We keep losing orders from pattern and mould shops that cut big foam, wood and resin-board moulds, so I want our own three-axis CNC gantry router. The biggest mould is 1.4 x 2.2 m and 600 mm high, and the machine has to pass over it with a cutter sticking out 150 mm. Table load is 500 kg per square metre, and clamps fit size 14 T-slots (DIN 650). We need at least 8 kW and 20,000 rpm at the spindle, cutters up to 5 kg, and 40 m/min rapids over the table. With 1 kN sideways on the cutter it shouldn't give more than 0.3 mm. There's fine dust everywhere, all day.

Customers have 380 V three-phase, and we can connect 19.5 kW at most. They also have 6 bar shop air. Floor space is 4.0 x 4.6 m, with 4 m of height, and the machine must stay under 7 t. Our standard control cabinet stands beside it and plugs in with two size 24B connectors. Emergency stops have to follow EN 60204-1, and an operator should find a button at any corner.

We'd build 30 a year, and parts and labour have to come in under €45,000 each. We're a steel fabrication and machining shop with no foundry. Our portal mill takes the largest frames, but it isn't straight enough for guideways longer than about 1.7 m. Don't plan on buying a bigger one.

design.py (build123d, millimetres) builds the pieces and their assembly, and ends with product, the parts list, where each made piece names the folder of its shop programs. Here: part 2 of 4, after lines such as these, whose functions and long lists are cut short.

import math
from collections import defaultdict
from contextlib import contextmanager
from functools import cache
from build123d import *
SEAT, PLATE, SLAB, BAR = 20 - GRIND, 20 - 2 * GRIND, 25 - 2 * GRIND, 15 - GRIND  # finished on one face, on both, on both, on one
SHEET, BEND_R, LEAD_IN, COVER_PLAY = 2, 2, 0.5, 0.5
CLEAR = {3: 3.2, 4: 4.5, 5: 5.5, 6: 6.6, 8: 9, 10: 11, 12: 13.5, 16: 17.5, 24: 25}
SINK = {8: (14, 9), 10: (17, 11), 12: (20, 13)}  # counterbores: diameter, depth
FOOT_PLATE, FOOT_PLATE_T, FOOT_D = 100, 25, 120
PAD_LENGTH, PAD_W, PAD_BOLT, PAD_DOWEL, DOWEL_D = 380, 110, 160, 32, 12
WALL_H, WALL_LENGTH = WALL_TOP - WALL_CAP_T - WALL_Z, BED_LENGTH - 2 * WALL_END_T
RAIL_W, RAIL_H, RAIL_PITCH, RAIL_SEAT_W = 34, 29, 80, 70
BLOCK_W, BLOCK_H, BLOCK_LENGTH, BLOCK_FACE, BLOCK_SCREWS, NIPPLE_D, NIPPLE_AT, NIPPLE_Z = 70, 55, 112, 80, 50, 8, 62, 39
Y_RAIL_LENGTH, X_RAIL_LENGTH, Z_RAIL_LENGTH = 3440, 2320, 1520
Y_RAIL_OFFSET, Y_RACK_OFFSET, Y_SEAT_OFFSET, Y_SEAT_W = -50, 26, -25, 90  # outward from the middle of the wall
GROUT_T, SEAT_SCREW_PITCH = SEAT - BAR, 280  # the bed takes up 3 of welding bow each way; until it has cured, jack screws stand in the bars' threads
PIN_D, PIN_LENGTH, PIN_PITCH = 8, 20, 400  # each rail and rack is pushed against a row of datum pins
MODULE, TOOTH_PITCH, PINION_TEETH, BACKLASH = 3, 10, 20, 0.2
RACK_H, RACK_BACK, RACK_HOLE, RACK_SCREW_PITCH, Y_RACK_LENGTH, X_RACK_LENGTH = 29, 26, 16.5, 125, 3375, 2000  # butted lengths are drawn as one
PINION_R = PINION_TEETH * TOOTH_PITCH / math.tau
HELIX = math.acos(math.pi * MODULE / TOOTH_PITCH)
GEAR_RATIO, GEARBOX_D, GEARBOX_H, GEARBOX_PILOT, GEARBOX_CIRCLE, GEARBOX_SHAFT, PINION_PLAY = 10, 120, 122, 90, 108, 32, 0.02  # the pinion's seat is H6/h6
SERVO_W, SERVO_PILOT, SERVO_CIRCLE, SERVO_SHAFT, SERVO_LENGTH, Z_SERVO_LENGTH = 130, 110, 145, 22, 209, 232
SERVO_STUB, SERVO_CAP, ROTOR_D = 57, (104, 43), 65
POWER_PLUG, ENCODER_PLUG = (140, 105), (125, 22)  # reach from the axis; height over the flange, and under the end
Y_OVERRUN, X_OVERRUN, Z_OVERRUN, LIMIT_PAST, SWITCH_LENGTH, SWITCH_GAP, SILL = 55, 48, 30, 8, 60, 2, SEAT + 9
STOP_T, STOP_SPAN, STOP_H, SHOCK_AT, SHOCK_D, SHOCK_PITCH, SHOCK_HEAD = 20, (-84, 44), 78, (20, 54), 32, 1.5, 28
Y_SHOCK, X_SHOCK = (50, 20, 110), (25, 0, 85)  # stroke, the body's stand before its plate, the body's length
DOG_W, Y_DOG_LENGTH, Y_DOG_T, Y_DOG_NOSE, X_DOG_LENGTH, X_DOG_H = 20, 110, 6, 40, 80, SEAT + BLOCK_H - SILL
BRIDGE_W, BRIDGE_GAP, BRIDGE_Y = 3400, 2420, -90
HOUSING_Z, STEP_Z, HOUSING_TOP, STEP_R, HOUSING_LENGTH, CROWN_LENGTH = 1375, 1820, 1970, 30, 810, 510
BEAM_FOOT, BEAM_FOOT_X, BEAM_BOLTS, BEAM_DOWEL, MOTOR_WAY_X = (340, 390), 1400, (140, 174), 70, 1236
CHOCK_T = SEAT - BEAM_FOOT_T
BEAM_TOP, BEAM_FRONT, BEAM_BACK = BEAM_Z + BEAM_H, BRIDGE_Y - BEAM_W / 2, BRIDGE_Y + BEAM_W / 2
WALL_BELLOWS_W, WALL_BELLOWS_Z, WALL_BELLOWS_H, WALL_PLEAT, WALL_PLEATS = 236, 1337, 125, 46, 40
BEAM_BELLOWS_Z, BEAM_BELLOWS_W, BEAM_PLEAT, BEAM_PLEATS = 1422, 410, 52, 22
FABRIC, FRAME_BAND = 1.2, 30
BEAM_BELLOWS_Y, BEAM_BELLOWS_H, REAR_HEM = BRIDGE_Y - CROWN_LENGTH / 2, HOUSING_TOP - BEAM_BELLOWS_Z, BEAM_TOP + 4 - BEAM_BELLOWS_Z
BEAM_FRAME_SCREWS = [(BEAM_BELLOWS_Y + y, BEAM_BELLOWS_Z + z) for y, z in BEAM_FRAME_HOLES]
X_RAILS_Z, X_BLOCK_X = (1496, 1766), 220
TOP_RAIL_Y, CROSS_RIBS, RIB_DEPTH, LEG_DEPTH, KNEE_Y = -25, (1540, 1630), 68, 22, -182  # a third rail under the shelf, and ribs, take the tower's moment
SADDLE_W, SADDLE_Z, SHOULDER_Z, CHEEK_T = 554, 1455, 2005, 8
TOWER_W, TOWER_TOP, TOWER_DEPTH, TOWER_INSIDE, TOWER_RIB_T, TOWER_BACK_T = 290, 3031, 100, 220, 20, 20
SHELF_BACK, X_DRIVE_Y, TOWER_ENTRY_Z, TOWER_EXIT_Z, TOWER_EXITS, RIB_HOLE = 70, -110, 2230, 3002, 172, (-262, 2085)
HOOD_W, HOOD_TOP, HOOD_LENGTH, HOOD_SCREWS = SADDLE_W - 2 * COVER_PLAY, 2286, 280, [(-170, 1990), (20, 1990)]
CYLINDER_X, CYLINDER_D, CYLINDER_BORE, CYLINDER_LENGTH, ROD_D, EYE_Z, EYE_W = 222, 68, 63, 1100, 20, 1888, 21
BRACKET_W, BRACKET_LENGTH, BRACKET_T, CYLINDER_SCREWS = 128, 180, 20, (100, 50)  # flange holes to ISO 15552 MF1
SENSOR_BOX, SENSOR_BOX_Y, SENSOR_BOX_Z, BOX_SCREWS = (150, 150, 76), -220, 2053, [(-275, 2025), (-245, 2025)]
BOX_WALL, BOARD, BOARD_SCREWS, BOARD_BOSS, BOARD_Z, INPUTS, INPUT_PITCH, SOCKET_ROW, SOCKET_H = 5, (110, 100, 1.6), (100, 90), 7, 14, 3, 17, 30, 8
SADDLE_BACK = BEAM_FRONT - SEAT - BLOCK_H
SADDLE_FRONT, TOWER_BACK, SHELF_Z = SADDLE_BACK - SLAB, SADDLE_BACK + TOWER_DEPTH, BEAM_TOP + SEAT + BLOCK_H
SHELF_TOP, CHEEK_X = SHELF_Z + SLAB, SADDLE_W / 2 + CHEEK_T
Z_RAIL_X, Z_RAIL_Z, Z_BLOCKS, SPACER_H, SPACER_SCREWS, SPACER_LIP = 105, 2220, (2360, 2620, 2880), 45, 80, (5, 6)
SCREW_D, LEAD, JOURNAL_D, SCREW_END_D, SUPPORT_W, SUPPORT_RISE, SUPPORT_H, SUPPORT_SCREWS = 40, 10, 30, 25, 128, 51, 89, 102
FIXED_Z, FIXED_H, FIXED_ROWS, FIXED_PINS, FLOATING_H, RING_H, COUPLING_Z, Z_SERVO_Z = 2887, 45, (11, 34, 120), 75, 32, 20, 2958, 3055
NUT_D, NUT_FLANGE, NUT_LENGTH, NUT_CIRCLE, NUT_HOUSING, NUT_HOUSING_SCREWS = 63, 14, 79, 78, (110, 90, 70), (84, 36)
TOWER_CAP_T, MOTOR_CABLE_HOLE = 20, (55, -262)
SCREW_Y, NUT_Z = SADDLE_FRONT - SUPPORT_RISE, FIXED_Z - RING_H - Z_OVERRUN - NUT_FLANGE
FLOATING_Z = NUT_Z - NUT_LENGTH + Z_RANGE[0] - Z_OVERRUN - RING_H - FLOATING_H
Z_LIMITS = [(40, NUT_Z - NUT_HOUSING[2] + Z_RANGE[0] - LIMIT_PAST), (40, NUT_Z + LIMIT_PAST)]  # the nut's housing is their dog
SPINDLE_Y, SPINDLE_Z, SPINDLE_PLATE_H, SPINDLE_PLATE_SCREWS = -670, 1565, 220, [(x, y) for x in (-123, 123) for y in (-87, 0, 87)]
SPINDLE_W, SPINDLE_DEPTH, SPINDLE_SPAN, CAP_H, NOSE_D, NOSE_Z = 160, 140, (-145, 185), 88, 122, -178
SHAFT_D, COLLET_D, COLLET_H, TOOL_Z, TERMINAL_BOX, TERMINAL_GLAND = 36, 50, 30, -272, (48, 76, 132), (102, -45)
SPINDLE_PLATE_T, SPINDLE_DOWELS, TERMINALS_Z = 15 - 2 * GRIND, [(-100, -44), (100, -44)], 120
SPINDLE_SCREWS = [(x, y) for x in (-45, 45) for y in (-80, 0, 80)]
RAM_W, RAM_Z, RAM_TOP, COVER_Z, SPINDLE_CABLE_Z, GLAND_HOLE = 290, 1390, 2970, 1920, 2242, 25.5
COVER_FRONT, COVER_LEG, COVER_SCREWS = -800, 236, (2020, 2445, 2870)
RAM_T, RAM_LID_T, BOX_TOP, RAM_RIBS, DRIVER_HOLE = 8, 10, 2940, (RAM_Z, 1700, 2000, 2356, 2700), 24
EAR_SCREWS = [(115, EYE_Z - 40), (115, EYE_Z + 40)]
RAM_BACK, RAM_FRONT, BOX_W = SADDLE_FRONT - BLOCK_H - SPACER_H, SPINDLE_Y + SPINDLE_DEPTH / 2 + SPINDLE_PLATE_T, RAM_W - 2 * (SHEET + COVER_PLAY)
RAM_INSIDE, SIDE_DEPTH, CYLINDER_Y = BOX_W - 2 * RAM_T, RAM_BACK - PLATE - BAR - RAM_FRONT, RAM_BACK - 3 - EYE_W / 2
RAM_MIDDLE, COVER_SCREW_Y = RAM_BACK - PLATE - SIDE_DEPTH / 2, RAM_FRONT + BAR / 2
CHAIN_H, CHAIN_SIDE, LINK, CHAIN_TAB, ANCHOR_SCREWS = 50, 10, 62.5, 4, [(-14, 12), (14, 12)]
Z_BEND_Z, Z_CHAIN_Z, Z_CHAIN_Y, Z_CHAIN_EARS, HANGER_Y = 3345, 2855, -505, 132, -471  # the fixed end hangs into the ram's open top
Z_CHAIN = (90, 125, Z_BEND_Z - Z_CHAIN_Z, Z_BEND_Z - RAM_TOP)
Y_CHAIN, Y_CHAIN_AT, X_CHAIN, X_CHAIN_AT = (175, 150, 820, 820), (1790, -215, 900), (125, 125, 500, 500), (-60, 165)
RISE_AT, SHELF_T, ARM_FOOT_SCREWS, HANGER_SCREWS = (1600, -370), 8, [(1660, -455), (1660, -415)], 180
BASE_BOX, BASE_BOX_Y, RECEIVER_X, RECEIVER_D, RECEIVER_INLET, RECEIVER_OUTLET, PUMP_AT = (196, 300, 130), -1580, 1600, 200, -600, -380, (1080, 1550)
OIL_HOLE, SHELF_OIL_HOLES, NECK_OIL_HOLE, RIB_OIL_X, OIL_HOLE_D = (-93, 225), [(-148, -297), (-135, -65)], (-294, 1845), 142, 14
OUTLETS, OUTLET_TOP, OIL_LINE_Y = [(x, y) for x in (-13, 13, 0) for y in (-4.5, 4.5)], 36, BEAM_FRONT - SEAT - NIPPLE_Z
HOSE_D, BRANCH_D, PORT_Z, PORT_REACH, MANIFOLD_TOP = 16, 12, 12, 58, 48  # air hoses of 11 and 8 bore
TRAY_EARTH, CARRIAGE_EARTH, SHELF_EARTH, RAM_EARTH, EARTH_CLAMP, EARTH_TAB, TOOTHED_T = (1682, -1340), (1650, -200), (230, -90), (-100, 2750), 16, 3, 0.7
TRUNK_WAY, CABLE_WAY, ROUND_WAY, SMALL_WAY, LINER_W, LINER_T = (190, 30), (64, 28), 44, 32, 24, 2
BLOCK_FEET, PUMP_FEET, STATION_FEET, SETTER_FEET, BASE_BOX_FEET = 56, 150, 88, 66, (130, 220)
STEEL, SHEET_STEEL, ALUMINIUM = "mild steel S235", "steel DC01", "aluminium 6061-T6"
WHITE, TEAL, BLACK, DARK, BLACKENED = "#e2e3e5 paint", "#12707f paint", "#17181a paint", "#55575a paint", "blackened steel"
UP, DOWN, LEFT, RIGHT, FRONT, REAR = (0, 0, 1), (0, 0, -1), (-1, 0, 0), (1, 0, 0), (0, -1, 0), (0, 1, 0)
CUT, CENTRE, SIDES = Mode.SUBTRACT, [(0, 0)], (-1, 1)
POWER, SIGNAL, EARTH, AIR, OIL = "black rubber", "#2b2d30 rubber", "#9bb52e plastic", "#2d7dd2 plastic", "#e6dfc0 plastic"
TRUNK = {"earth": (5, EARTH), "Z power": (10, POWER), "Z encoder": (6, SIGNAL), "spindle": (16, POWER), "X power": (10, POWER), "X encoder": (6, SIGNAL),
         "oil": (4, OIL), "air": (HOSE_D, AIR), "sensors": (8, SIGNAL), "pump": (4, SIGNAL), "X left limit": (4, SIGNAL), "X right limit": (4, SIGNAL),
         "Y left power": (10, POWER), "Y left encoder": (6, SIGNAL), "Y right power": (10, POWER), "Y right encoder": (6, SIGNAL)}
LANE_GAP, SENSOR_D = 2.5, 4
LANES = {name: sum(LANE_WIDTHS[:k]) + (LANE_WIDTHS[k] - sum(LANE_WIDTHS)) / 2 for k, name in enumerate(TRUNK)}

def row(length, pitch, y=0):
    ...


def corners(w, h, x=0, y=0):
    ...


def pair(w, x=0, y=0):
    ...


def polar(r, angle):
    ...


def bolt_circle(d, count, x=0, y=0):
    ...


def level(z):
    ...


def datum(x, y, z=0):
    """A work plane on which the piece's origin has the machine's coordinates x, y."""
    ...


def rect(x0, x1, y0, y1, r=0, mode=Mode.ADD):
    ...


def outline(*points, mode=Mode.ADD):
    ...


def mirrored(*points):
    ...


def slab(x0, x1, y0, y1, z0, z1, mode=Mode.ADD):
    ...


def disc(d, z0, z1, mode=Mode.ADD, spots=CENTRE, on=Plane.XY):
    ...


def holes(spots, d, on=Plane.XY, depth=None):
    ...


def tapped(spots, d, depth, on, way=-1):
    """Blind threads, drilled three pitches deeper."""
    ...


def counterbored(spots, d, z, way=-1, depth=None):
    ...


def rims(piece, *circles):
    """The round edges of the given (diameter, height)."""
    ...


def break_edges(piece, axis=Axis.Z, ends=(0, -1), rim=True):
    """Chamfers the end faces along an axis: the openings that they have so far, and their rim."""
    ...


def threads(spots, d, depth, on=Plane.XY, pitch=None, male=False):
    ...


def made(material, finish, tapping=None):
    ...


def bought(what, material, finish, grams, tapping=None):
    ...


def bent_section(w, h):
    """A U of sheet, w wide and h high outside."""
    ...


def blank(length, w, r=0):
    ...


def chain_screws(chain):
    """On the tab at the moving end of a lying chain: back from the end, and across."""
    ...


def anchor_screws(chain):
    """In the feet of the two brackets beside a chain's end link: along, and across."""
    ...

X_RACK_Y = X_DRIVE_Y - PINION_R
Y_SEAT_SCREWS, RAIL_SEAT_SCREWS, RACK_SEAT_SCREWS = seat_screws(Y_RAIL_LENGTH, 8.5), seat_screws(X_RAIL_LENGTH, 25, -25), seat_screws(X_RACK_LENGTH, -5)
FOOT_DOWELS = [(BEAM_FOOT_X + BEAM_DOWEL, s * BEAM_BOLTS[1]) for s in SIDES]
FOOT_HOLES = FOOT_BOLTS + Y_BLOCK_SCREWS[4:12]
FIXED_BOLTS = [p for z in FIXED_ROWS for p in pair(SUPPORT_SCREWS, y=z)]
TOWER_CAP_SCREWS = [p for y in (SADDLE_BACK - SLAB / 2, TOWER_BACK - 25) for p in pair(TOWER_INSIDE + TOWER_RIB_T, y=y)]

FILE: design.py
@made(STEEL, WHITE)
def make_saddle_cross_rib():
    """Carries the Z rails' load across to the X blocks."""
    with BuildPart() as rib:
        extrude(blank(SADDLE_W, RIB_DEPTH), TOWER_RIB_T)
        holes(pair(2 * RIB_OIL_X, y=OIL_LINE_Y), OIL_HOLE_D, datum(0, SADDLE_BACK + RIB_DEPTH / 2))
    return rib.part


@made(STEEL, WHITE)
def make_saddle_neck_rib():
    """Continues a tower rib under the shelf, past the upper X rail to the cross ribs."""
    on = datum(SADDLE_BACK, SHELF_Z)
    foot, leg, deep, rail, sill = CROSS_RIBS[-1] + TOWER_RIB_T, SADDLE_BACK + LEG_DEPTH, SADDLE_BACK + RIB_DEPTH, X_RAILS_Z[1] + RAIL_SEAT_W / 2 + 6, BEAM_TOP + SILL
    with BuildPart() as rib:
        with BuildSketch(on):
            outline((SADDLE_BACK, foot), (leg, foot), (leg, rail - 20), (leg + 20, rail), (deep, rail), (deep, sill - 20), (deep + 20, sill), (KNEE_Y, sill), (KNEE_Y, SHELF_Z), (SADDLE_BACK, SHELF_Z))
        extrude(amount=TOWER_RIB_T)
        holes([NECK_OIL_HOLE], 20, on)
    return rib.part


@made(STEEL, WHITE)
def make_x_limit_dog():
    """Also backs the cheek where the shock absorber meets it."""
    with BuildPart() as dog:
        extrude(blank(X_DOG_LENGTH, X_DOG_H), DOG_W)
    return dog.part


@made(STEEL, WHITE)
def make_saddle_cheek():
    """Braces the shelf and the cylinder bracket, ends the bellows and meets the shock absorber."""
    on = datum(SADDLE_FRONT, SADDLE_Z)
    leg, sill, nose, over_rails = SADDLE_BACK + LEG_DEPTH, BEAM_TOP + SILL, SADDLE_BACK - BRACKET_LENGTH, BEAM_TOP + SEAT + RAIL_H + 5
    with BuildPart() as cheek:
        with BuildSketch(on):
            outline((SADDLE_FRONT, SADDLE_Z), (leg, SADDLE_Z), (leg, sill), (SHELF_BACK, sill), (SHELF_BACK, SHOULDER_Z),
                    (nose, SHOULDER_Z), (nose, SHOULDER_Z - 25), (SADDLE_FRONT, SHOULDER_Z - BRACKET_LENGTH))
            rect(SENSOR_BOX_Y - SENSOR_BOX[2], SENSOR_BOX_Y, SHOULDER_Z - 20, SHOULDER_Z + 40, 8)
            rect(X_RACK_Y - RACK_BACK - 4, X_RACK_Y + MODULE + 4, sill - 10, over_rails, 4, CUT)
            rect(TOP_RAIL_Y - RAIL_W / 2 - 4, TOP_RAIL_Y + RAIL_W / 2 + 4, sill - 10, over_rails, 4, CUT)
        extrude(amount=CHEEK_T)
        break_edges(cheek)
        holes(BEAM_FRAME_SCREWS, 5, on)
        holes(HOOD_SCREWS + BOX_SCREWS, CLEAR[5], on)
    return cheek.part


@made(STEEL, WHITE)
def make_tower_rib():
    on = datum(SADDLE_BACK, SHELF_TOP)
    with BuildPart() as rib:
        with BuildSketch(on):
            rect(SADDLE_BACK, TOWER_BACK, SHELF_TOP, TOWER_TOP)
        extrude(amount=TOWER_RIB_T)
        break_edges(rib)
        holes([RIB_HOLE], ROUND_WAY, on)
        tapped([(TOWER_CAP_SCREWS[-1][1] - SADDLE_BACK, TOWER_RIB_T / 2)], 10, 20, Plane.XZ.offset(SHELF_TOP - TOWER_TOP), 1)
    return rib.part


@made(STEEL, WHITE)
def make_tower_back():
    with BuildPart() as back:
        with BuildSketch(datum(0, SHELF_TOP)):
            rect(-TOWER_INSIDE / 2, TOWER_INSIDE / 2, SHELF_TOP, TOWER_TOP - 1)
            for z in (TOWER_ENTRY_Z - 20, Z_LIMITS[1][1]):
                rect(-80, 80, z - 60, z + 60, 20, CUT)
        extrude(amount=TOWER_BACK_T)
        break_edges(back)
    return back.part


@made(STEEL, WHITE)
def make_cylinder_bracket():
    with BuildPart() as bracket:
        with BuildSketch(datum(0, CYLINDER_Y)):
            rect(-BRACKET_W / 2, BRACKET_W / 2, SADDLE_BACK - BRACKET_LENGTH, SADDLE_BACK, 3)
        extrude(amount=BRACKET_T)
        holes(CENTRE, 46)
        holes(corners(*CYLINDER_SCREWS), 8)
    return bracket.part


@made(STEEL, WHITE)
def make_x_chain_shelf():
    with BuildPart() as shelf:
        with BuildSketch():
            rect(-LINK, 290, SHELF_BACK - 30 - X_CHAIN_AT[1], X_CHAIN[0] / 2 + CHAIN_SIDE, 10)
        extrude(amount=CHEEK_T)
        break_edges(shelf)
        holes([(-x, y) for x, y in chain_screws(X_CHAIN)], 6)
    return shelf.part


@made(SHEET_STEEL, TEAL)
def make_hood():
    with BuildPart() as hood:
        extrude(bent_section(HOOD_W, HOOD_TOP - SHELF_TOP), HOOD_LENGTH / 2, both=True)
        break_edges(hood, Axis.Y)
        holes([(y - TOWER_BACK - HOOD_LENGTH / 2 - 1, HOOD_TOP - z) for y, z in HOOD_SCREWS], CLEAR[5], Plane.YZ)
    return hood.part


def hood_end():
    with BuildSketch() as end:
        rect(SHEET - HOOD_W / 2, HOOD_W / 2 - SHEET, 0, HOOD_TOP - SHELF_TOP - SHEET)
        fillet(vertices().group_by(Axis.Y)[-1], BEND_R + 1)
    return end.sketch


@made(SHEET_STEEL, TEAL)
def make_hood_front():
    with BuildPart() as front:
        extrude(hood_end(), SHEET)
        with BuildSketch():  # cable ways
            rect(-90, 90, -20, TOWER_ENTRY_Z - SHELF_TOP + 20, 10)
            rect(-255, -120, -20, 73, 10)
        extrude(amount=SHEET, mode=CUT)
    return front.part


@made(SHEET_STEEL, TEAL)
def make_hood_back():
    with BuildPart() as back:
        extrude(hood_end(), SHEET)
        with BuildSketch():  # cable way and vents
            rect(60, 230, -20, 36, 10)
            with Locations((0, 250)), GridLocations(160, 20, 2, 6):
                SlotOverall(120, 6)
        extrude(amount=SHEET, mode=CUT)
        break_edges(back)
    return back.part


@made(STEEL, BLACKENED)
def make_tower_cap():
    """Closes the tower; its two prongs pass the servo's flange and carry the Z chain's hanger."""
    on, gap = datum(0, SCREW_Y), SERVO_W / 2 + 3
    with BuildPart() as cap:
        with BuildSketch(on):
            rect(-TOWER_W / 2, TOWER_W / 2, HANGER_Y, TOWER_BACK, 10)
            rect(-gap, gap, HANGER_Y - 20, SCREW_Y + gap, 10, CUT)
        extrude(amount=TOWER_CAP_T)
        holes(TOWER_CAP_SCREWS, CLEAR[10], on)
        holes([MOTOR_CABLE_HOLE], ROUND_WAY, on)
        tapped(pair(HANGER_SCREWS, y=TOWER_CAP_T / 2), 8, 15, Plane.XZ.offset(SCREW_Y - HANGER_Y))
    return cap.part


@made(STEEL, BLACK)
def make_z_chain_hanger():
    on, stem, arm = datum(0, TOWER_TOP), Z_CHAIN[0] / 2 + CHAIN_SIDE, HANGER_SCREWS / 2 + 15
    with BuildPart() as hanger:
        with BuildSketch(on):
            outline(*mirrored((stem, Z_CHAIN_Z - 2 * SHELF_T), (stem, TOWER_TOP - 10), (arm, TOWER_TOP - 10), (arm, Z_SERVO_Z)))
            fillet(vertices(), 5)
        extrude(amount=SHELF_T)
        holes(pair(HANGER_SCREWS, y=TOWER_CAP_T / 2), CLEAR[8])
    return hanger.part


@made(STEEL, BLACK)
def make_z_chain_bracket():
    with BuildPart() as bracket:
        with BuildSketch():
            rect(-Z_CHAIN_EARS / 2 - 10, Z_CHAIN_EARS / 2 + 10, -32, HANGER_Y - SHELF_T - Z_CHAIN_Y, 5)
            RectangleRounded(Z_CHAIN[0] + 4, 32, 5, mode=CUT)
        extrude(amount=SHELF_T)
        holes(pair(Z_CHAIN_EARS), 6)
    return bracket.part


@made("FR4", "green plastic")
def make_sensor_board():
    with BuildPart() as board:
        extrude(blank(*BOARD[:2]), BOARD[2])
        holes(corners(*BOARD_SCREWS) + CENTRE, CLEAR[3])
    return board.part


# ---- Ram

RAM_SCREWS = [(s * Z_RAIL_X, z + k * SPACER_SCREWS / 2) for s in SIDES for z in Z_BLOCKS for k in SIDES] + corners(*NUT_HOUSING_SCREWS, y=NUT_Z - NUT_HOUSING[2] / 2)
RAM_PINS = [(Z_RAIL_X, z) for z in Z_BLOCKS[::2]]


@made(ALUMINIUM, "aluminium")
def make_block_spacer():
    """Its lip lies against the block's reference side."""
    lip_w, lip_h = SPACER_LIP
    with BuildPart() as spacer:
        with BuildSketch(level(-lip_h)):
            rect(-BLOCK_LENGTH / 2, BLOCK_LENGTH / 2, -BLOCK_W / 2 - lip_w, BLOCK_W / 2, 3)
        extrude(amount=SPACER_H + lip_h)
        slab(-BLOCK_LENGTH, BLOCK_LENGTH, -BLOCK_W / 2, BLOCK_W, -lip_h, 0, CUT)
        counterbored(corners(BLOCK_SCREWS, BLOCK_SCREWS), 8, SPACER_H, depth=10)
        tapped(pair(SPACER_SCREWS), 10, 24, level(SPACER_H))
        holes(CENTRE, PIN_D, level(SPACER_H), 17)
    return spacer.part


@made(STEEL, BLACKENED)
def make_nut_housing():
    w, deep, high = NUT_HOUSING
    with BuildPart() as housing:
        with BuildSketch(datum(0, SCREW_Y)):
            rect(-w / 2, w / 2, RAM_BACK, RAM_BACK + deep, 4)
        extrude(amount=high)
        holes(CENTRE, NUT_D)
        tapped(bolt_circle(NUT_CIRCLE, 4), 8, 14, level(high))
        tapped(corners(*NUT_HOUSING_SCREWS, y=high / 2), 10, 24, Plane.XZ.offset(SCREW_Y - RAM_BACK))
        chamfer(rims(housing, (NUT_D, high)), LEAD_IN)
    return housing.part


@made(STEEL, WHITE)
def make_ram_back():
    on = datum(0, RAM_Z)
    with BuildPart() as back:
        with BuildSketch(on):
            rect(-BOX_W / 2, BOX_W / 2, RAM_Z, BOX_TOP)
        extrude(amount=PLATE)
        break_edges(back)
        holes(RAM_SCREWS, CLEAR[10], on)
        holes(RAM_PINS, PIN_D, on)
        holes(mirrored(*EAR_SCREWS), 12, on)
    return back.part


@made(STEEL, WHITE)
def make_ram_side():
    with BuildPart() as side:
        with BuildSketch():
            rect(-SIDE_DEPTH / 2, SIDE_DEPTH / 2, 0, BOX_TOP - RAM_Z)
        extrude(amount=RAM_T)
    return side.part


@made(STEEL, WHITE)
def make_ram_front():
    on = datum(0, SPINDLE_Z)
    with BuildPart() as front:
        with BuildSketch(on):
            rect(-BOX_W / 2, BOX_W / 2, RAM_Z, RAM_TOP - RAM_LID_T)
        extrude(amount=BAR)
        break_edges(front, ends=[-1])
        holes(SPINDLE_PLATE_SCREWS, 10)
        holes(SPINDLE_DOWELS, PIN_D)
        holes(RAM_SCREWS, DRIVER_HOLE, on)  # the way to the screws in the back
        holes([RAM_EARTH], 6, on)
        for s in SIDES:
            tapped([(z - SPINDLE_Z, BAR / 2) for z in COVER_SCREWS], 5, 10, Plane.YZ.offset(s * BOX_W / 2), -s)
    return front.part


@made(STEEL, WHITE)
def make_ram_rib():
    with BuildPart() as rib:
        with BuildSketch():
            Rectangle(RAM_INSIDE, SIDE_DEPTH)
            chamfer(vertices(), 12)  # clear of the seams, and vents
        extrude(amount=RAM_T)
    return rib.part


@made(STEEL, WHITE)
def make_ram_top():
    """Roofs the cover and carries the Z chain's moving end."""
    on = datum(0, Z_CHAIN_Y - 2 * Z_CHAIN[1])
    with BuildPart() as top:
        with BuildSketch(on):
            rect(-BOX_W / 2, BOX_W / 2, COVER_FRONT + SHEET + 1, RAM_FRONT + BAR, 3)
        extrude(amount=RAM_LID_T)
        extrude(blank(Z_CHAIN[0], 36, 5), RAM_LID_T, mode=CUT)
        holes([(x, y) for y, x in anchor_screws(Z_CHAIN)], 6)
    return top.part


@made(STEEL, WHITE)
def make_balance_ear():
    on, ((root, lower), (_, upper)) = datum(CYLINDER_X, EYE_Z), EAR_SCREWS
    with BuildPart() as ear:
        with BuildSketch(on):
            outline((root - 22, upper + 20), (root - 22, lower - 20), (root + 22, lower - 20), (CYLINDER_X - 46, EYE_Z - 26),
                    (CYLINDER_X + 26, EYE_Z - 26), (CYLINDER_X + 26, EYE_Z + 26), (CYLINDER_X - 46, EYE_Z + 26), (root + 22, upper + 20))
            fillet(vertices(), 10)
        extrude(amount=BRACKET_T)
        holes(EAR_SCREWS, CLEAR[12], on)
        holes(CENTRE, 16)
    return ear.part


@made(SHEET_STEEL, TEAL)
def make_ram_cover():
    middle = (COVER_Z + RAM_TOP) / 2
    with BuildPart() as cover:
        extrude(bent_section(RAM_W, COVER_LEG), (RAM_TOP - COVER_Z) / 2, both=True)
        break_edges(cover, Axis.Y)
        holes([(z - middle, COVER_SCREW_Y - COVER_FRONT) for z in COVER_SCREWS], CLEAR[5], Plane.YZ)
        holes([(0, SPINDLE_CABLE_Z - middle)], GLAND_HOLE)
    return cover.part


@made(SHEET_STEEL, TEAL)
def make_ram_cover_floor():
    with BuildPart() as floor:
        with BuildSketch():
            rect(SHEET - RAM_W / 2, RAM_W / 2 - SHEET, SHEET, RAM_FRONT - COVER_FRONT - 1, BEND_R + 1)
        extrude(amount=SHEET)
    return floor.part


@made(STEEL, WHITE)
def make_spindle_plate():
    with BuildPart() as plate:
        extrude(blank(BOX_W, SPINDLE_PLATE_H, 3), SPINDLE_PLATE_T)
        counterbored(SPINDLE_SCREWS, 8, SPINDLE_PLATE_T)
        holes(SPINDLE_PLATE_SCREWS, CLEAR[10])
        holes(SPINDLE_DOWELS, PIN_D)
    return plate.part


# ---- Bought guides, racks and drives

GUIDE = "linear guide size 35, profile rail with preloaded ball blocks HGH35CA"
RACK_SET = "helical rack and pinion set, module 3, 20 teeth, hardened and ground"
GEARBOX = "precision planetary gearbox 10:1, 32 shaft in taper roller bearings, 230 N m rated, 410 N m peak, 9 kN radial, 5 kN axial"
SERVO = "AC servo motor 130 flange, 380 V 2.6 kW, 10 N m, 2500 rpm, absolute encoder"
Z_SERVO = "AC servo motor 130 flange, 380 V 2 kW, 9.55 N m, 2000 rpm, 24 V brake, absolute encoder"
BALL_SCREW = "ball screw 40 x 10 with flanged nut, ends machined"
FIXED_SUPPORT, FLOATING_SUPPORT = "support bearing unit with motor bracket MBK30, paired angular contact, for a 130 flange", "support bearing unit BF30"
CYLINDER = "pneumatic cylinder 63 x 1000, 10 bar, front flange, G3/8 port with 12 mm push-in fitting"
SPINDLE = "air-cooled spindle motor 380 V 9 kW, 24000 rpm, ER32, with fan and thermal switch"
FIT = 0.04  # a pilot's or a journal's clearance on its diameter


def grout(length, w, screws):
    with BuildPart() as bed:
        extrude(blank(length, w), GROUT_T)
        holes(screws, CLEAR[8])
    return bed.part


@bought("pourable epoxy chocking compound, 1.5 l", "resin", "#6b6f73 plastic", 2450)
def make_y_seat_grout():
    return grout(Y_RAIL_LENGTH, Y_SEAT_W, Y_SEAT_SCREWS)


@bought("pourable epoxy chocking compound, 0.8 l", "resin", "#6b6f73 plastic", 1280)
def make_x_rail_grout():
    return grout(X_RAIL_LENGTH, RAIL_SEAT_W, RAIL_SEAT_SCREWS)


@bought("pourable epoxy chocking compound, 0.7 l", "resin", "#6b6f73 plastic", 1100)
def make_x_rack_grout():
    return grout(X_RACK_LENGTH, RAIL_SEAT_W, RACK_SEAT_SCREWS)


@bought("epoxy chocking paste, 0.6 l", "resin", "#6b6f73 plastic", 920)
def make_beam_chock():
    """Too wide and thin to underpour, it is spread as a paste; release agent lets the beam be unbolted and set back on its dowels."""
    on = datum(BEAM_FOOT_X, 0)
    with BuildPart() as chock:
        extrude(blank(*BEAM_FOOT, 10), CHOCK_T)
        holes(FOOT_HOLES, CLEAR[16], on)
        holes(FOOT_DOWELS, DOWEL_D, on)
    return chock.part


def rail_section(grown=0):
    side, waist = RAIL_W / 2 + grown, RAIL_W / 2 - 4.5 + grown
    with BuildSketch(Plane.YZ) as section:
        outline(*mirrored((side, 0), (side, 8), (waist, 12), (waist, 17), (side, 21), (side, 25 + grown), (side - 4, RAIL_H + grown)))
    return section.sketch


def rail(length):
    with BuildPart() as bar:
        extrude(rail_section(), length / 2, both=True)
        counterbored(row(length, RAIL_PITCH), 8, RAIL_H, depth=12)
    return bar.part


@bought(GUIDE, "steel", "steel", 6.3 * Y_RAIL_LENGTH)
def make_y_rail():
    return rail(Y_RAIL_LENGTH)


@bought(GUIDE, "steel", "steel", 6.3 * X_RAIL_LENGTH)
def make_x_rail():
    return rail(X_RAIL_LENGTH)


@bought(GUIDE, "steel", "steel", 6.3 * Z_RAIL_LENGTH)
def make_z_rail():
    return rail(Z_RAIL_LENGTH)


@bought(GUIDE, "steel", "steel", 1450, threads(corners(BLOCK_SCREWS, BLOCK_SCREWS), 8, 13, level(BLOCK_H)))
def make_guide_block():
    with BuildPart() as block:
        slab(-BLOCK_FACE / 2, BLOCK_FACE / 2, -BLOCK_W / 2, BLOCK_W / 2, 7.5, BLOCK_H)
        slab(-BLOCK_LENGTH / 2, BLOCK_LENGTH / 2, 1 - BLOCK_W / 2, BLOCK_W / 2 - 1, 8.5, BLOCK_H - 7)  # end caps and wipers
        disc(NIPPLE_D, 0, NIPPLE_AT + 6, spots=[(0, NIPPLE_Z)], on=Plane.YZ)  # oil or grease fitting
        extrude(rail_section(FIT), BLOCK_LENGTH, both=True, mode=CUT)
        holes(corners(BLOCK_SCREWS, BLOCK_SCREWS), 8, level(BLOCK_H), 13)
    return block.part


TRANSVERSE = math.atan(math.tan(math.radians(20)) / math.cos(HELIX))


def rack(length):
    lean, slope, half = math.tan(HELIX) * RACK_H / 2, math.tan(TRANSVERSE), TOOTH_PITCH / 4
    gaps = [k * TOOTH_PITCH - lean for k in range(-length // 2 // TOOTH_PITCH - 1, length // 2 // TOOTH_PITCH + 2)]
    gap = [(s * (half + y * slope), y) for s, y in ((-1, MODULE), (-1, -1.25 * MODULE), (1, -1.25 * MODULE), (1, MODULE))]
    teeth = [(x + u, y) for x in gaps for u, y in gap]
    with BuildPart() as bar:
        with BuildSketch():
            outline((teeth[0][0], -RACK_BACK), *teeth, (teeth[-1][0], -RACK_BACK))
        extrude(amount=RACK_H / math.cos(HELIX), dir=(math.sin(HELIX), 0, math.cos(HELIX)))
        Box(length, 4 * RACK_H, 4 * RACK_H, mode=Mode.INTERSECT)
        counterbored(row(length, RACK_SCREW_PITCH, -RACK_HOLE), 8, RACK_H)
    return bar.part


@bought(RACK_SET, "steel", BLACKENED, 5.7 * Y_RACK_LENGTH)
def make_y_rack():
    return rack(Y_RACK_LENGTH)


@bought(RACK_SET, "steel", BLACKENED, 5.7 * X_RACK_LENGTH)
def make_x_rack():
    return rack(X_RACK_LENGTH)


def key(d, w, z0, z1, mode=Mode.ADD, fitted=False):
    """A DIN 6885 key on a shaft, or its way in a hub; a fitted key has no play at its flanks."""
    play = FIT * (mode == CUT)
    flank = (w if fitted else w + play) / 2
    slab(-flank, flank, 0, d / 2 + 0.4 * w + 5 * play, z0, z1, mode)


@bought(RACK_SET, "steel", "steel", 780)
def make_pinion():
    base, tip, root = PINION_R * math.cos(TRANSVERSE), PINION_R + MODULE, PINION_R - 1.25 * MODULE
    twist = math.degrees(RACK_H * math.tan(HELIX) / PINION_R)

    def half_tooth(r):
        roll = math.acos(min(1, base / r))
        return math.degrees((TOOTH_PITCH / 2 - BACKLASH) / 2 / PINION_R + math.tan(TRANSVERSE) - TRANSVERSE - math.tan(roll) + roll)

    with BuildPart() as pinion:
        with BuildSketch(mode=Mode.PRIVATE) as teeth:
            with BuildLine():
                for k in range(PINION_TEETH):
                    at = k * 360 / PINION_TEETH - 90 - twist / 2
                    for s in SIDES:
                        Line(*(polar(r, at + s * half_tooth(r)) for r in (root, base)))
                        ThreePointArc(*(polar(r, at + s * half_tooth(r)) for r in (base, PINION_R, tip)))
                    Line(*(polar(tip, at + s * half_tooth(tip)) for s in SIDES))
                    Line(polar(root, at + half_tooth(root)), polar(root, at + 360 / PINION_TEETH - half_tooth(root)))
            make_face()
        add(Solid.extrude_linear_with_rotation(teeth.face(), (0, 0, 0), (0, 0, RACK_H), twist))
        disc(52, RACK_H, BLOCK_H - 5)
        holes(CENTRE, GEARBOX_SHAFT)
        key(GEARBOX_SHAFT, 10, 0, BLOCK_H, CUT, fitted=True)
    return pinion.part

@bought(GEARBOX, "steel", "aluminium", 6200, threads(bolt_circle(GEARBOX_CIRCLE, 4), 8, -20) + threads(bolt_circle(SERVO_CIRCLE, 4), 8, 18, level(GEARBOX_H)))
def make_gearbox_case():
    with BuildPart() as case:
        disc(GEARBOX_PILOT - FIT, -4, 0)
        disc(GEARBOX_D, 0, 75)
        with BuildSketch(level(75)):
            RectangleRounded(SERVO_W, SERVO_W, 12)
        extrude(amount=GEARBOX_H - 75)
        for d, z0, z1 in ((45 + FIT, -4, 30), (74, 30, 60), (50 + FIT, 60, GEARBOX_H), (SERVO_PILOT, GEARBOX_H - 6, GEARBOX_H)):
            disc(d, z0, z1, CUT)
        holes(bolt_circle(GEARBOX_CIRCLE, 4), 8, depth=20)
        holes(bolt_circle(SERVO_CIRCLE, 4), 8, level(GEARBOX_H), 18)
    return case.part


@bought(GEARBOX, "steel", "steel", 1600, threads(CENTRE, 10, -24, level(1 - BLOCK_H)))
def make_gearbox_output():
    with BuildPart() as shaft:
        for d, z0, z1 in ((GEARBOX_SHAFT - PINION_PLAY, 1 - BLOCK_H, -5), (45, -5, 31), (72, 30.1, 52)):
            disc(d, z0, z1)
        chamfer(rims(shaft, (GEARBOX_SHAFT - PINION_PLAY, 1 - BLOCK_H)), 2 * LEAD_IN)
        key(GEARBOX_SHAFT, 10, -50, -10)
        holes(CENTRE, 10, level(1 - BLOCK_H), 24)
    return shaft.part


@bought(GEARBOX, "steel", "steel", 700)
def make_gearbox_input():
    with BuildPart() as hub:
        disc(60, 52.1, 59.9)
        disc(50, 59, GEARBOX_H - 8)
        disc(SERVO_SHAFT, 62, GEARBOX_H, CUT)
        key(SERVO_SHAFT, 6, 62, GEARBOX_H, CUT)
    return hub.part


def servo_case(length):
    """Flange on z = 0, shaft down, plugs toward +x."""
    body = length - SERVO_CAP[1]
    with BuildPart() as case:
        extrude(blank(SERVO_W, SERVO_W, 13), 12)
        with BuildSketch():
            Rectangle(SERVO_W - 2, SERVO_W - 2)
            with Locations(*corners(SERVO_W, SERVO_W)):
                RectangleRounded(48, 48, 10, mode=CUT)
        extrude(amount=body)
        disc(SERVO_CAP[0], body, length)  # encoder cap
        chamfer(rims(case, (SERVO_CAP[0], length)), 3)
        disc(SERVO_PILOT - FIT, -5, 0)
        for d, reach, z in ((36, *POWER_PLUG), (28, ENCODER_PLUG[0], length - ENCODER_PLUG[1])):
            disc(d, 43, reach - 8, spots=[(0, z)], on=Plane.YZ)
            disc(0.7 * d, reach - 8, reach, spots=[(0, z)], on=Plane.YZ)
        disc(SERVO_SHAFT + FIT, -10, length - 15, CUT)
        disc(ROTOR_D + 1, 25, length - 65, CUT)
        holes(bolt_circle(SERVO_CIRCLE, 4), CLEAR[8], depth=12)
    return case.part


def servo_rotor(length):
    with BuildPart() as rotor:
        disc(SERVO_SHAFT, -SERVO_STUB, length - 16)
        disc(ROTOR_D, 25.1, length - 65.1)
        chamfer(rims(rotor, (SERVO_SHAFT, -SERVO_STUB)), LEAD_IN)
        key(SERVO_SHAFT, 6, 2 - SERVO_STUB, -26)
    return rotor.part


@bought(SERVO, "steel", BLACK, 8700)
def make_servo_case():
    return servo_case(SERVO_LENGTH)


@bought(SERVO, "steel", "steel", 2800)
def make_servo_rotor():
    return servo_rotor(SERVO_LENGTH)


@bought(Z_SERVO, "steel", BLACK, 9800)
def make_z_servo_case():
    return servo_case(Z_SERVO_LENGTH)


@bought(Z_SERVO, "steel", "steel", 3000)
def make_z_servo_rotor():
    return servo_rotor(Z_SERVO_LENGTH)


@bought(BALL_SCREW, "steel", "steel", 10000, threads(CENTRE, JOURNAL_D, -28, level(FIXED_Z + FIXED_H - FLOATING_Z - 4), 1.5, True))
def make_ball_screw():
    on = level(-FLOATING_Z)
    with BuildPart() as screw:
        disc(JOURNAL_D, FLOATING_Z, COUPLING_Z - 2, on=on)
        disc(JOURNAL_D + 0.01, FLOATING_Z, FLOATING_Z + FLOATING_H, on=on)  # k5
        disc(SCREW_D, FLOATING_Z + FLOATING_H, FIXED_Z, on=on)
        disc(SCREW_END_D, COUPLING_Z - 2, COUPLING_Z + 30, on=on)
    return screw.part


@bought(BALL_SCREW, "steel", "steel", 1600)
def make_ball_nut():
    with BuildPart() as nut:
        with BuildSketch():
            Circle(93 / 2)
            Rectangle(100, 70, mode=Mode.INTERSECT)
        extrude(amount=NUT_FLANGE)
        disc(NUT_D - FIT, -NUT_LENGTH, 0)
        holes(CENTRE, SCREW_D + 0.1)
        holes(bolt_circle(NUT_CIRCLE, 4), CLEAR[8])
    return nut.part


def support(high, bolts, walls=0):
    """With `walls`, its sides and back rise that high round the coupling."""
    with BuildPart() as block:
        slab(-SUPPORT_W / 2, SUPPORT_W / 2, SUPPORT_RISE - SUPPORT_H, SUPPORT_RISE, 0, walls or high)
        if walls:
            slab(-38, 38, -SUPPORT_H, 38, high, walls, CUT)
        disc(42.2, 0, high, CUT)
        disc(52 + FIT, 6, high - 6, CUT)
        holes(bolts, CLEAR[12], Plane.XZ)
        holes(bolts, SINK[12][0], Plane.XZ.offset(SUPPORT_H - SUPPORT_RISE), SINK[12][1])
    return block.part


def support_ring(high):
    with BuildPart() as ring:
        disc(42, 0, high)
        disc(52, 6 + FIT, high - 6 - FIT)
        holes(CENTRE, JOURNAL_D)
    return ring.part


@bought(FIXED_SUPPORT, "steel", BLACKENED, 8000, threads(bolt_circle(SERVO_CIRCLE, 4), 8, 18, level(Z_SERVO_Z - FIXED_Z)))
def make_fixed_support():
    top, flange = Z_SERVO_Z - FIXED_Z, 20
    with BuildPart() as bracket:
        add(support(FIXED_H, FIXED_BOLTS, top - flange))
        with BuildSketch(level(top)):
            RectangleRounded(SERVO_W, SERVO_W, 10)
            Circle(SERVO_PILOT / 2, mode=CUT)
        extrude(amount=-flange)
        holes(bolt_circle(SERVO_CIRCLE, 4), 8, level(top), 18)
        holes(pair(SUPPORT_SCREWS, y=FIXED_PINS), PIN_D, Plane.XZ.offset(-SUPPORT_RISE), 10)
        chamfer(rims(bracket, (SERVO_PILOT, top)), LEAD_IN)
    return bracket.part


@bought(FIXED_SUPPORT, "steel", "steel", 300)
def make_fixed_inner_ring():
    return support_ring(FIXED_H)


@bought(FLOATING_SUPPORT, "steel", BLACKENED, 1900)
def make_floating_support():
    return support(FLOATING_H, pair(SUPPORT_SCREWS, y=FLOATING_H / 2))


@bought(FLOATING_SUPPORT, "steel", "steel", 150)
def make_floating_inner_ring():
    return support_ring(FLOATING_H)


@bought("bearing lock nut M30 x 1.5", "steel", BLACKENED, 150, threads(CENTRE, JOURNAL_D, -20, pitch=1.5))
def make_lock_nut():
    with BuildPart() as nut:
        extrude(blank(40, 40, 8), 20)
        holes(CENTRE, JOURNAL_D)
    return nut.part


@bought("disc coupling 68 mm with clamp hubs, bores 25 and 22, 60 N m", "aluminium", "aluminium", 560)
def make_coupling():
    with BuildPart() as coupling:
        for d, z0, z1 in ((68, 0, 28), (56, 28, 44), (68, 32, 40), (68, 44, 72)):
            disc(d, z0, z1)
        disc(SCREW_END_D, 0, 36, CUT)
        disc(SERVO_SHAFT, 36, 72, CUT)
        key(SERVO_SHAFT, 6, 36, 72, CUT)
        for z in (0, 52):
            slab(0, 34, -1, 1, z, z + 20, CUT)
    return coupling.part


@bought("polyurethane buffer ring 60 x 43 x 20", "rubber", "#c9a227 rubber", 33)
def make_buffer_ring():
    with BuildPart() as ring:
        disc(60, 0, RING_H)
        holes(CENTRE, 43)
    return ring.part


def shock_absorber(stroke, proud, length):
    tip = proud + stroke + SHOCK_HEAD
    with BuildPart() as absorber:
        disc(SHOCK_D, proud - length, proud)
        disc(10, proud, tip)
        disc(25, tip - 16, tip)
        chamfer(rims(absorber, (25, tip), (SHOCK_D, proud - length)), 1)
    return absorber.part


def shock_thread(stroke, proud, length):
    return threads(CENTRE, SHOCK_D, length, level(proud), SHOCK_PITCH, True)


@bought("hydraulic shock absorber M32 x 1.5, stroke 50, 500 J", "steel", BLACKENED, 560, shock_thread(*Y_SHOCK))
def make_y_shock_absorber():
    return shock_absorber(*Y_SHOCK)


@bought("hydraulic shock absorber M32 x 1.5, stroke 25, 300 J", "steel", BLACKENED, 450, shock_thread(*X_SHOCK))
def make_x_shock_absorber():
    return shock_absorber(*X_SHOCK)


@bought("slotted lock nut M32 x 1.5", "steel", BLACKENED, 35, threads(CENTRE, SHOCK_D, -8, pitch=SHOCK_PITCH))
def make_absorber_nut():
    with BuildPart() as nut:
        with BuildSketch():
            Circle(21)
            Circle(SHOCK_D / 2, mode=CUT)
            with PolarLocations(21, 4):
                Rectangle(4, 5, mode=CUT)
        extrude(amount=8)
    return nut.part


@bought(CYLINDER, "aluminium", "#c9cacc paint", 1500)
def make_cylinder_barrel():
    with BuildPart() as barrel:
        disc(CYLINDER_D, 24, CYLINDER_LENGTH - 28)
        holes(CENTRE, CYLINDER_BORE, depth=CYLINDER_LENGTH)
    return barrel.part


@bought(CYLINDER, "steel", BLACK, 1400)
def make_cylinder_flange():
    with BuildPart() as flange:
        extrude(blank(150, 75, 6), 24)
        disc(45, -10, 0)
        disc(CYLINDER_BORE, 24, 36)
        holes(CENTRE, ROD_D + FIT)
        holes(corners(*CYLINDER_SCREWS), CLEAR[8])
        holes(corners(*CYLINDER_SCREWS), SINK[8][0], level(24), SINK[8][1])
        disc(21, -PORT_REACH, -35, spots=[(0, PORT_Z)], on=Plane.XZ)  # push-in fitting
        disc(BRANCH_D, -PORT_REACH, -15, CUT, [(0, PORT_Z)], Plane.XZ)
        disc(10, PORT_Z, 36, CUT, [(0, 22)])
    return flange.part


@bought(CYLINDER, "aluminium", DARK, 320)
def make_cylinder_cap():
    with BuildPart() as cap:
        extrude(blank(75, 75, 14), 28)
        disc(CYLINDER_BORE, -12, 0)
        holes(CENTRE, 12)  # breather
    return cap.part


ROD_END = EYE_Z + 40 - SHOULDER_Z - BRACKET_T


@bought(CYLINDER, "steel", "chrome", 2900, threads(CENTRE, 16, -38, level(ROD_END), 1.5, True))
def make_piston_rod():
    with BuildPart() as rod:
        disc(16, ROD_END, ROD_END + 38)
        disc(ROD_D, ROD_END + 38, 900)
        disc(CYLINDER_BORE - 0.1, 900, 924)
    return rod.part


@bought("rod end bearing M16 x 1.5 female", "steel", BLACKENED, 230, threads([(0, EYE_W / 2)], 16, -28, Plane.XZ.offset(-64), 1.5))
def make_rod_eye():
    with BuildPart() as eye:
        with BuildSketch(level(3)):
            Circle(24)
            outline(*mirrored((20, 12), (9, 36)))
        extrude(amount=EYE_W - 6)
        disc(24, 0, EYE_W)
        disc(EYE_W - 1, -64, -28, spots=[(0, EYE_W / 2)], on=Plane.XZ)
        holes(CENTRE, 16 + FIT)
        holes([(0, EYE_W / 2)], 16, Plane.XZ.offset(-64), 28)
    return eye.part


@bought(SPINDLE, "aluminium", "#a9a8a9 paint", 17500, threads(SPINDLE_SCREWS, 8, -17, Plane.XZ.offset(-SPINDLE_DEPTH / 2)))
def make_spindle_case():
    low, high = SPINDLE_SPAN
    with BuildPart() as case:
        with BuildSketch(level(low)):
            Rectangle(SPINDLE_W, SPINDLE_DEPTH)
            chamfer(vertices(), 6)
            with Locations(*corners(SPINDLE_W - 34, SPINDLE_DEPTH - 50)):
                Circle(10, mode=CUT)  # cooling ducts
        extrude(amount=high - low)
        disc(NOSE_D, NOSE_Z, low)
        chamfer(rims(case, (NOSE_D, NOSE_Z)), 8)
        disc(45 + FIT, NOSE_Z, high - 20, CUT)
        disc(71, -90, 110, CUT)
        slab(SPINDLE_W / 2, TERMINAL_GLAND[0] + 12, TERMINAL_GLAND[1] - 12, TERMINAL_GLAND[1] + 35, TERMINALS_Z - 40, TERMINALS_Z)  # terminal block
        holes(SPINDLE_SCREWS, 8, Plane.XZ.offset(-SPINDLE_DEPTH / 2), 17)
    return case.part


@bought(SPINDLE, "aluminium", DARK, 1100)
def make_spindle_fan_cap():
    with BuildPart() as cap:
        with BuildSketch(Plane.XZ):
            with BuildLine():
                Polyline((-SPINDLE_W / 2, CAP_H - 22), (-SPINDLE_W / 2, 0), (SPINDLE_W / 2, 0), (SPINDLE_W / 2, CAP_H - 22))
                ThreePointArc((SPINDLE_W / 2, CAP_H - 22), (0, CAP_H), (-SPINDLE_W / 2, CAP_H - 22))
            make_face()
            fillet(vertices().group_by(Axis.Y)[-1], 25)
        extrude(amount=SPINDLE_DEPTH / 2, both=True)
        fillet([e for e in cap.edges() if abs(e.center().Y) > 1 and e.center().Z > 1], 10)
        slab(6 - SPINDLE_W / 2, SPINDLE_W / 2 - 6, 6 - SPINDLE_DEPTH / 2, SPINDLE_DEPTH / 2 - 6, 0, CAP_H - 35, CUT)
        with BuildSketch():
            with GridLocations(0, 14, 1, 7):
                SlotOverall(90, 6)  # air inlet
        extrude(amount=CAP_H, mode=CUT)
    return cap.part


@bought(SPINDLE, "aluminium", "#737477 paint", 450, threads([TERMINAL_GLAND], 25, 12, level(SPINDLE_SPAN[1]), 1.5))
def make_spindle_terminal_box():
    w, deep, high = TERMINAL_BOX
    with BuildPart() as box:
        with BuildSketch(level(SPINDLE_SPAN[1])):
            rect(SPINDLE_W / 2, SPINDLE_W / 2 + w, 2 - SPINDLE_DEPTH / 2, 2 + deep - SPINDLE_DEPTH / 2, 5)
        extrude(amount=-high)
        slab(SPINDLE_W / 2, SPINDLE_W / 2 + w - 4, 8 - SPINDLE_DEPTH / 2, deep - 4 - SPINDLE_DEPTH / 2, SPINDLE_SPAN[1] - high + 4, SPINDLE_SPAN[1] - 12, CUT)
        holes([TERMINAL_GLAND], 25, level(SPINDLE_SPAN[1]), 12)
    return box.part


@bought(SPINDLE, "steel", "steel", 5500, threads(CENTRE, 40, -20, level(TOOL_Z + 12), 1.5, True))
def make_spindle_shaft():
    with BuildPart() as shaft:
        for d, z0, z1 in ((40, TOOL_Z + 12, TOOL_Z + 32), (SHAFT_D, TOOL_Z + 32, NOSE_Z), (45, NOSE_Z - 4, SPINDLE_SPAN[1] - 21), (70, -89.9, 109.9)):
            disc(d, z0, z1)
        holes(CENTRE, 24, level(TOOL_Z + 12), 35)
        with Locations(*[(s * SHAFT_D / 2, 0, TOOL_Z + 60) for s in SIDES]):
            Box(4, SHAFT_D, 14, mode=CUT)  # spanner flats
    return shaft.part


@bought("collet nut ER32 (DIN 6499) with 12 mm collet", "steel", BLACKENED, 260, threads(CENTRE, 40, 18, level(COLLET_H), 1.5))
def make_collet_nut():
    with BuildPart() as nut:
        disc(COLLET_D, 0, COLLET_H)
        chamfer(rims(nut, (COLLET_D, 0)), 5)
        holes(CENTRE, 40, level(COLLET_H), 18)
        holes(CENTRE, 12)
        holes(bolt_circle(COLLET_D + 1, 6), 6, depth=18)
    return nut.part


# ---- Bought bellows, chains and fittings


def bellows(length, pleats, flank, fold):
    """Pleats along z, `flank` deep when shut; fold(inset) gives the line of one fold."""
    depth = math.sqrt(flank**2 - (length / pleats / 2) ** 2)
    with BuildPart() as cover:
        for k in range(2 * pleats + 1):
            with BuildSketch(level(length * k / (2 * pleats))):
                outline(*fold(depth * (k % 2)), *fold(depth * (k % 2) + FABRIC)[::-1])
        loft(ruled=True, clean=False)
    return cover.part


def wall_fold(inset):
    return mirrored((WALL_BELLOWS_W / 2 - inset, 0), (WALL_BELLOWS_W / 2 - inset, WALL_BELLOWS_H - inset))


def beam_fold(inset):
    return [(inset, 0), (inset, BEAM_BELLOWS_H - inset), (BEAM_BELLOWS_W - inset, BEAM_BELLOWS_H - inset), (BEAM_BELLOWS_W - inset, REAR_HEM)]


@bought("pleated way cover, coated fabric, 236 x 125, 120 to 2940 long, front", "fabric", "#232427 fabric", 2200)
def make_front_bellows():
    return bellows((WALL_LENGTH - HOUSING_LENGTH) / 2 + BRIDGE_Y - 2 * SHEET, WALL_PLEATS, WALL_PLEAT, wall_fold)


@bought("pleated way cover, coated fabric, 236 x 125, 120 to 2940 long, rear", "fabric", "#232427 fabric", 2200)
def make_rear_bellows():
    return bellows((WALL_LENGTH - HOUSING_LENGTH) / 2 - BRIDGE_Y - 2 * SHEET, WALL_PLEATS, WALL_PLEAT, wall_fold)


@bought("pleated way cover, coated fabric, 548 x 410, 45 to 1830 long", "fabric", "#131315 fabric", 2900)
def make_beam_bellows():
    return bellows(BRIDGE_GAP / 2 - CHEEK_X - 2 * SHEET, BEAM_PLEATS, BEAM_PLEAT, beam_fold)


def cable_chain(chain, standing=False):
    """From its fixed end at the origin along +x, up round the bend, and back to its moving end."""
    inside, r, fixed, moving = chain
    length, half = fixed + math.pi * r + moving, CHAIN_H / 2
    links = round(length / LINK)

    def along(k):
        s = k * length / links
        turn = min(max(s - fixed, 0) / r, math.pi)
        return Pos(min(s, fixed) + r * math.sin(turn) - max(s - fixed - math.pi * r, 0), r - r * math.cos(turn)) * Rot(0, 0, math.degrees(turn))

    with BuildPart() as part:
        with BuildSketch(Plane.XZ.offset(inside / 2), Plane.XZ.offset(-inside / 2 - CHAIN_SIDE)):
            with Locations((fixed, r)):
                Circle(r + half)
                Circle(r - half, mode=CUT)
            rect(0, fixed, -r, 3 * r, mode=CUT)
            rect(0, fixed, -half, half)
            rect(fixed - moving, fixed, 2 * r - half, 2 * r + half)
            with Locations(*[along(k) for k in range(1, links)]):
                Circle(5, mode=CUT)
                with Locations((0, -half), (0, half)):
                    Rectangle(4, 26, mode=CUT)
        extrude(amount=CHAIN_SIDE)
        with BuildSketch(Plane.XZ):
            with Locations(*[along(k + 0.5) for k in range(links)]), Locations((0, 5 - half), (0, half - 5)):
                Rectangle(26, 5)
        extrude(amount=inside / 2, both=True)
        if standing:
            for y in (inside / 2, -Z_CHAIN_EARS / 2 - 8):
                slab(0, CHAIN_TAB, y, y + (Z_CHAIN_EARS - inside) / 2 + 8, -half, half)
            holes(pair(Z_CHAIN_EARS), CLEAR[6], Plane.YZ)
        else:
            slab(-30, 10, -inside / 2, inside / 2, 2 * r - half, 2 * r - half + CHAIN_TAB)
            holes(chain_screws(chain), CLEAR[6])
    return part.part


@bought("cable chain end bracket, foot outward", "steel", BLACKENED, 85)
def make_chain_anchor():
    with BuildPart() as bracket:
        with BuildSketch(Plane.YZ):
            outline((0.2, 0), (21, 0), (21, CHAIN_TAB), (3.2, CHAIN_TAB), (3.2, CHAIN_H), (0.2, CHAIN_H))
        extrude(amount=CHAIN_H / 2, both=True)
        holes(ANCHOR_SCREWS, CLEAR[6])
        holes([(0, CHAIN_H / 2)], 10, Plane.XZ)
    return bracket.part


@bought("cable chain 35 x 175, R150, with end brackets", "PA6-GF30", "#1c1d20 plastic", 5100)
def make_y_chain():
    return cable_chain(Y_CHAIN)


@bought("cable chain 35 x 125, R125, with end brackets", "PA6-GF30", "#1c1d20 plastic", 2900)
def make_x_chain():
    return cable_chain(X_CHAIN)


@bought("cable chain 35 x 90, R125, with end flanges", "PA6-GF30", "#1c1d20 plastic", 2200)
def make_z_chain():
    return cable_chain(Z_CHAIN, standing=True)


@bought("levelling foot M24, pad 120", "steel", "zinc steel", 1900, threads(CENTRE, 24, 90, level(135), male=True))
def make_levelling_foot():
    with BuildPart() as foot:
        with BuildSketch(Plane.XZ):
            outline((0, 0), (FOOT_D / 2, 0), (FOOT_D / 2, 10), (24, 25), (12, 25), (12, 135), (0, 135))
        revolve(axis=Axis.Z)
        with BuildSketch(level(25)):
            RegularPolygon(15, 6, major_radius=False)
        extrude(amount=18)
    return foot.part


@bought("inductive proximity switch M12 x 1, 24 V PNP normally closed, 4 mm on all metals", "brass", "nickel", 35, threads(CENTRE, 12, -52, pitch=1, male=True))
def make_proximity_switch():
    with BuildPart() as switch:
        disc(12, 0, 52)
        disc(9, 52, SWITCH_LENGTH)
    return switch.part


STOP_STATION = "emergency stop station, two NC contacts, 24 V"


@bought(STOP_STATION, "PC", "#e8c21a plastic", 160)
def make_stop_station():
    with BuildPart() as box:
        extrude(blank(68, 68, 6), 52)
        extrude(blank(102, 24, 6), 4)
        holes(pair(STATION_FEET), CLEAR[5])
    return box.part


@bought(STOP_STATION, "PC", "#c0281e plastic", 40)
def make_stop_mushroom():
    with BuildPart() as button:
        disc(28, 0, 18)
        disc(40, 18, 32)
        fillet(rims(button, (40, 32)), 8)
    return button.part


def lid_screws(size):
    return corners(size[0] - 16, size[1] - 16)


def enclosure(size):
    """A die-cast box, open at the top, with a post in each corner."""
    w, h, deep = size
    with BuildPart() as box:
        extrude(blank(w, h, 6), deep)
        with BuildSketch(level(BOX_WALL)):
            Rectangle(w - 2 * BOX_WALL, h - 2 * BOX_WALL)
            with Locations(*lid_screws(size)):
                Circle(6, mode=CUT)
        extrude(amount=deep, mode=CUT)
        holes(lid_screws(size), 5, level(deep), 12)
    return box.part


def enclosure_lid(size):
    with BuildPart() as lid:
        extrude(blank(*size[:2], 6), 4)
        chamfer(lid.edges().group_by(Axis.Z)[-1], 1)
        holes(lid_screws(size), CLEAR[5])
    return lid.part


SENSOR_BOX_SIDE = Plane((SENSOR_BOX[0] / 2, -SENSOR_BOX_Z, SENSOR_BOX_Y), DOWN, RIGHT)
BASE_BOX_SIDE, BASE_BOX_END, BASE_GLAND_Z, SOCKETS_Z = Plane.YZ.offset(-BASE_BOX[0] / 2), Plane.XZ.offset(BASE_BOX[1] / 2), 95, (36, 94)
SOCKET_HOLES = (130, 32)  # size 24B bulkhead housing, EN 175301-801
SOCKET_SCREWS = [p for z in SOCKETS_Z for p in corners(*SOCKET_HOLES, y=z)]
ENTRY, ENTRY_T, ENTRY_SCREWS, ENTRY_FACE = (174, 22), 14, corners(150, 34), Plane((0, BASE_BOX[1] / 2, CHAIN_H / 2), LEFT, REAR)
FRAME_LINES, SADDLE_LINES = bolt_circle(12, 8) + CENTRE, bolt_circle(14, INPUTS)  # where the thin cables lie in their glands


@bought("die-cast junction box 150 x 150 x 80", "aluminium", WHITE, 780,
        threads(lid_screws(SENSOR_BOX), 5, 12, level(SENSOR_BOX[2])) + threads(corners(*BOARD_SCREWS) + CENTRE, 3, 8, level(BOARD_Z))
        + threads(BOX_SCREWS, 5, BOX_WALL, SENSOR_BOX_SIDE) + threads([RIB_HOLE], 25, BOX_WALL, SENSOR_BOX_SIDE, 1.5))
def make_sensor_box():
    with BuildPart() as box:
        add(enclosure(SENSOR_BOX))
        disc(BOARD_BOSS, BOX_WALL, BOARD_Z, spots=corners(*BOARD_SCREWS) + CENTRE)
        holes(corners(*BOARD_SCREWS) + CENTRE, 3, level(BOARD_Z), 8)
        holes(BOX_SCREWS, 5, SENSOR_BOX_SIDE, BOX_WALL)
        holes([RIB_HOLE], 25, SENSOR_BOX_SIDE, BOX_WALL)
    return box.part


@bought("lid for junction box 150 x 150", "aluminium", WHITE, 230)
def make_sensor_box_lid():
    return enclosure_lid(SENSOR_BOX)


@bought("die-cast terminal box 300 x 196 x 134 with terminal strip and earth stud", "aluminium", "#c8cac9 paint", 2900,
        threads(lid_screws(BASE_BOX), 5, 12, level(BASE_BOX[2])) + threads(SOCKET_SCREWS, 4, BOX_WALL, BASE_BOX_END) + threads(ENTRY_SCREWS, 4, BOX_WALL, ENTRY_FACE)
        + threads([(0, BASE_GLAND_Z)], 25, -BOX_WALL, BASE_BOX_SIDE, 1.5))
def make_base_box():
    with BuildPart() as box:
        add(enclosure(BASE_BOX))
        slab(-88, 88, -25, 25, BOX_WALL, 50)  # terminal strip
        with Locations(ENTRY_FACE):
            Box(*ENTRY, 2 * BOX_WALL, mode=CUT)
        for z in SOCKETS_Z:
            slab(-56, 56, -BASE_BOX[1] / 2, BOX_WALL - BASE_BOX[1] / 2, z - 17, z + 17, CUT)
        holes(SOCKET_SCREWS, 4, BASE_BOX_END, BOX_WALL)
        holes(ENTRY_SCREWS, 4, ENTRY_FACE, BOX_WALL)
        holes([(0, BASE_GLAND_Z)], 25, BASE_BOX_SIDE, BOX_WALL)
        holes(corners(*BASE_BOX_FEET), CLEAR[6])
    return box.part


@bought("lid for terminal box 300 x 196, IP65", "aluminium", "#c8cac9 paint", 620)
def make_base_box_lid():
    return enclosure_lid(BASE_BOX)


@bought("keyed heavy-duty modular socket, size 24B, 500 V 40 A", "aluminium", DARK, 320)
def make_cabinet_socket():
    with BuildPart() as socket:
        extrude(blank(144, 45, 5), 4)
        extrude(blank(116, 40, 5), 29)
        slab(-54, 54, -16, 16, 12, 29, CUT)
        holes([p for y in (-7, 7) for p in row(96, 12, y)], 4, level(12), 8)
        holes(corners(*SOCKET_HOLES), CLEAR[4])
    return socket.part


CABLE_ENTRY = "split cable entry frame with clamping grommets, IP54"


@bought(CABLE_ENTRY, "PA6-GF30", "black plastic", 90)
def make_entry_frame():
    with BuildPart() as frame:
        with BuildSketch():
            RectangleRounded(ENTRY[0] + 14, ENTRY[1] + 24, 4)
            Rectangle(*ENTRY, mode=CUT)
        extrude(amount=ENTRY_T)
        holes(ENTRY_SCREWS, CLEAR[4])
    return frame.part


@bought(CABLE_ENTRY, "rubber NBR", "#77797c rubber", 50)
def make_entry_grommet():
    with BuildPart() as grommet:
        extrude(blank(*ENTRY), ENTRY_T)
        for name, (d, finish) in TRUNK.items():
            if finish not in (AIR, OIL):
                holes([(-LANES[name], 0)], d)
    return grommet.part


GLAND_THREAD = threads(CENTRE, 25, 10, pitch=1.5, male=True)


def gland(*ways):
    """Each way is a diameter and the places of the cables that its seal grips."""
    with BuildPart() as body:
        with BuildSketch():
            RegularPolygon(15, 6, major_radius=False)
        extrude(amount=6)
        disc(25, -10, 0)
        disc(29, 6, 28)
        fillet(rims(body, (29, 28)), 5)
        for d, spots in ways:
            holes(spots, d)
    return body.part


@bought("cable gland M25 x 1.5", "PA6", "black plastic", 22, GLAND_THREAD)
def make_gland():
    return gland((TRUNK["spindle"][0], CENTRE))


@bought("cable gland M25 x 1.5 with a seal for nine 4 mm cables", "PA6", "black plastic", 24, GLAND_THREAD)
def make_base_box_gland():
    return gland((SENSOR_D, FRAME_LINES))


@bought("cable gland M25 x 1.5 with a seal for one 8 mm and three 4 mm cables", "PA6", "black plastic", 24, GLAND_THREAD)
def make_sensor_box_gland():
    return gland((TRUNK["sensors"][0], CENTRE), (SENSOR_D, SADDLE_LINES))


@bought("gland lock nut M25 x 1.5", "PA6", "black plastic", 5, threads(CENTRE, 25, -6, pitch=1.5))
def make_gland_nut():
    with BuildPart() as nut:
        with BuildSketch():
            RegularPolygon(16, 6, major_radius=False)
            Circle(12.5, mode=CUT)
        extrude(amount=6)
    return nut.part


@bought("earth terminal for two 6 mm2 conductors, M6", "brass", "brass", 25)
def make_earth_terminal():
    with BuildPart() as terminal:
        slab(-8, EARTH_CLAMP + 6, -7, 7, 0, EARTH_TAB)
        slab(EARTH_CLAMP - 6, EARTH_CLAMP + 6, -7, 7, 0, EARTH_CLAMP)
        holes(CENTRE, CLEAR[6])
    return terminal.part


@bought("toothed lock washer DIN 6798 A6.4", "steel", "zinc steel", 0.4)
def make_toothed_washer():
    with BuildPart() as ring:
        with BuildSketch():
            Circle(5.5)
            Circle(3.2, mode=CUT)
            with PolarLocations(5.5, 12):
                Rectangle(2, 0.8, mode=CUT)
        extrude(amount=TOOTHED_T)
    return ring.part
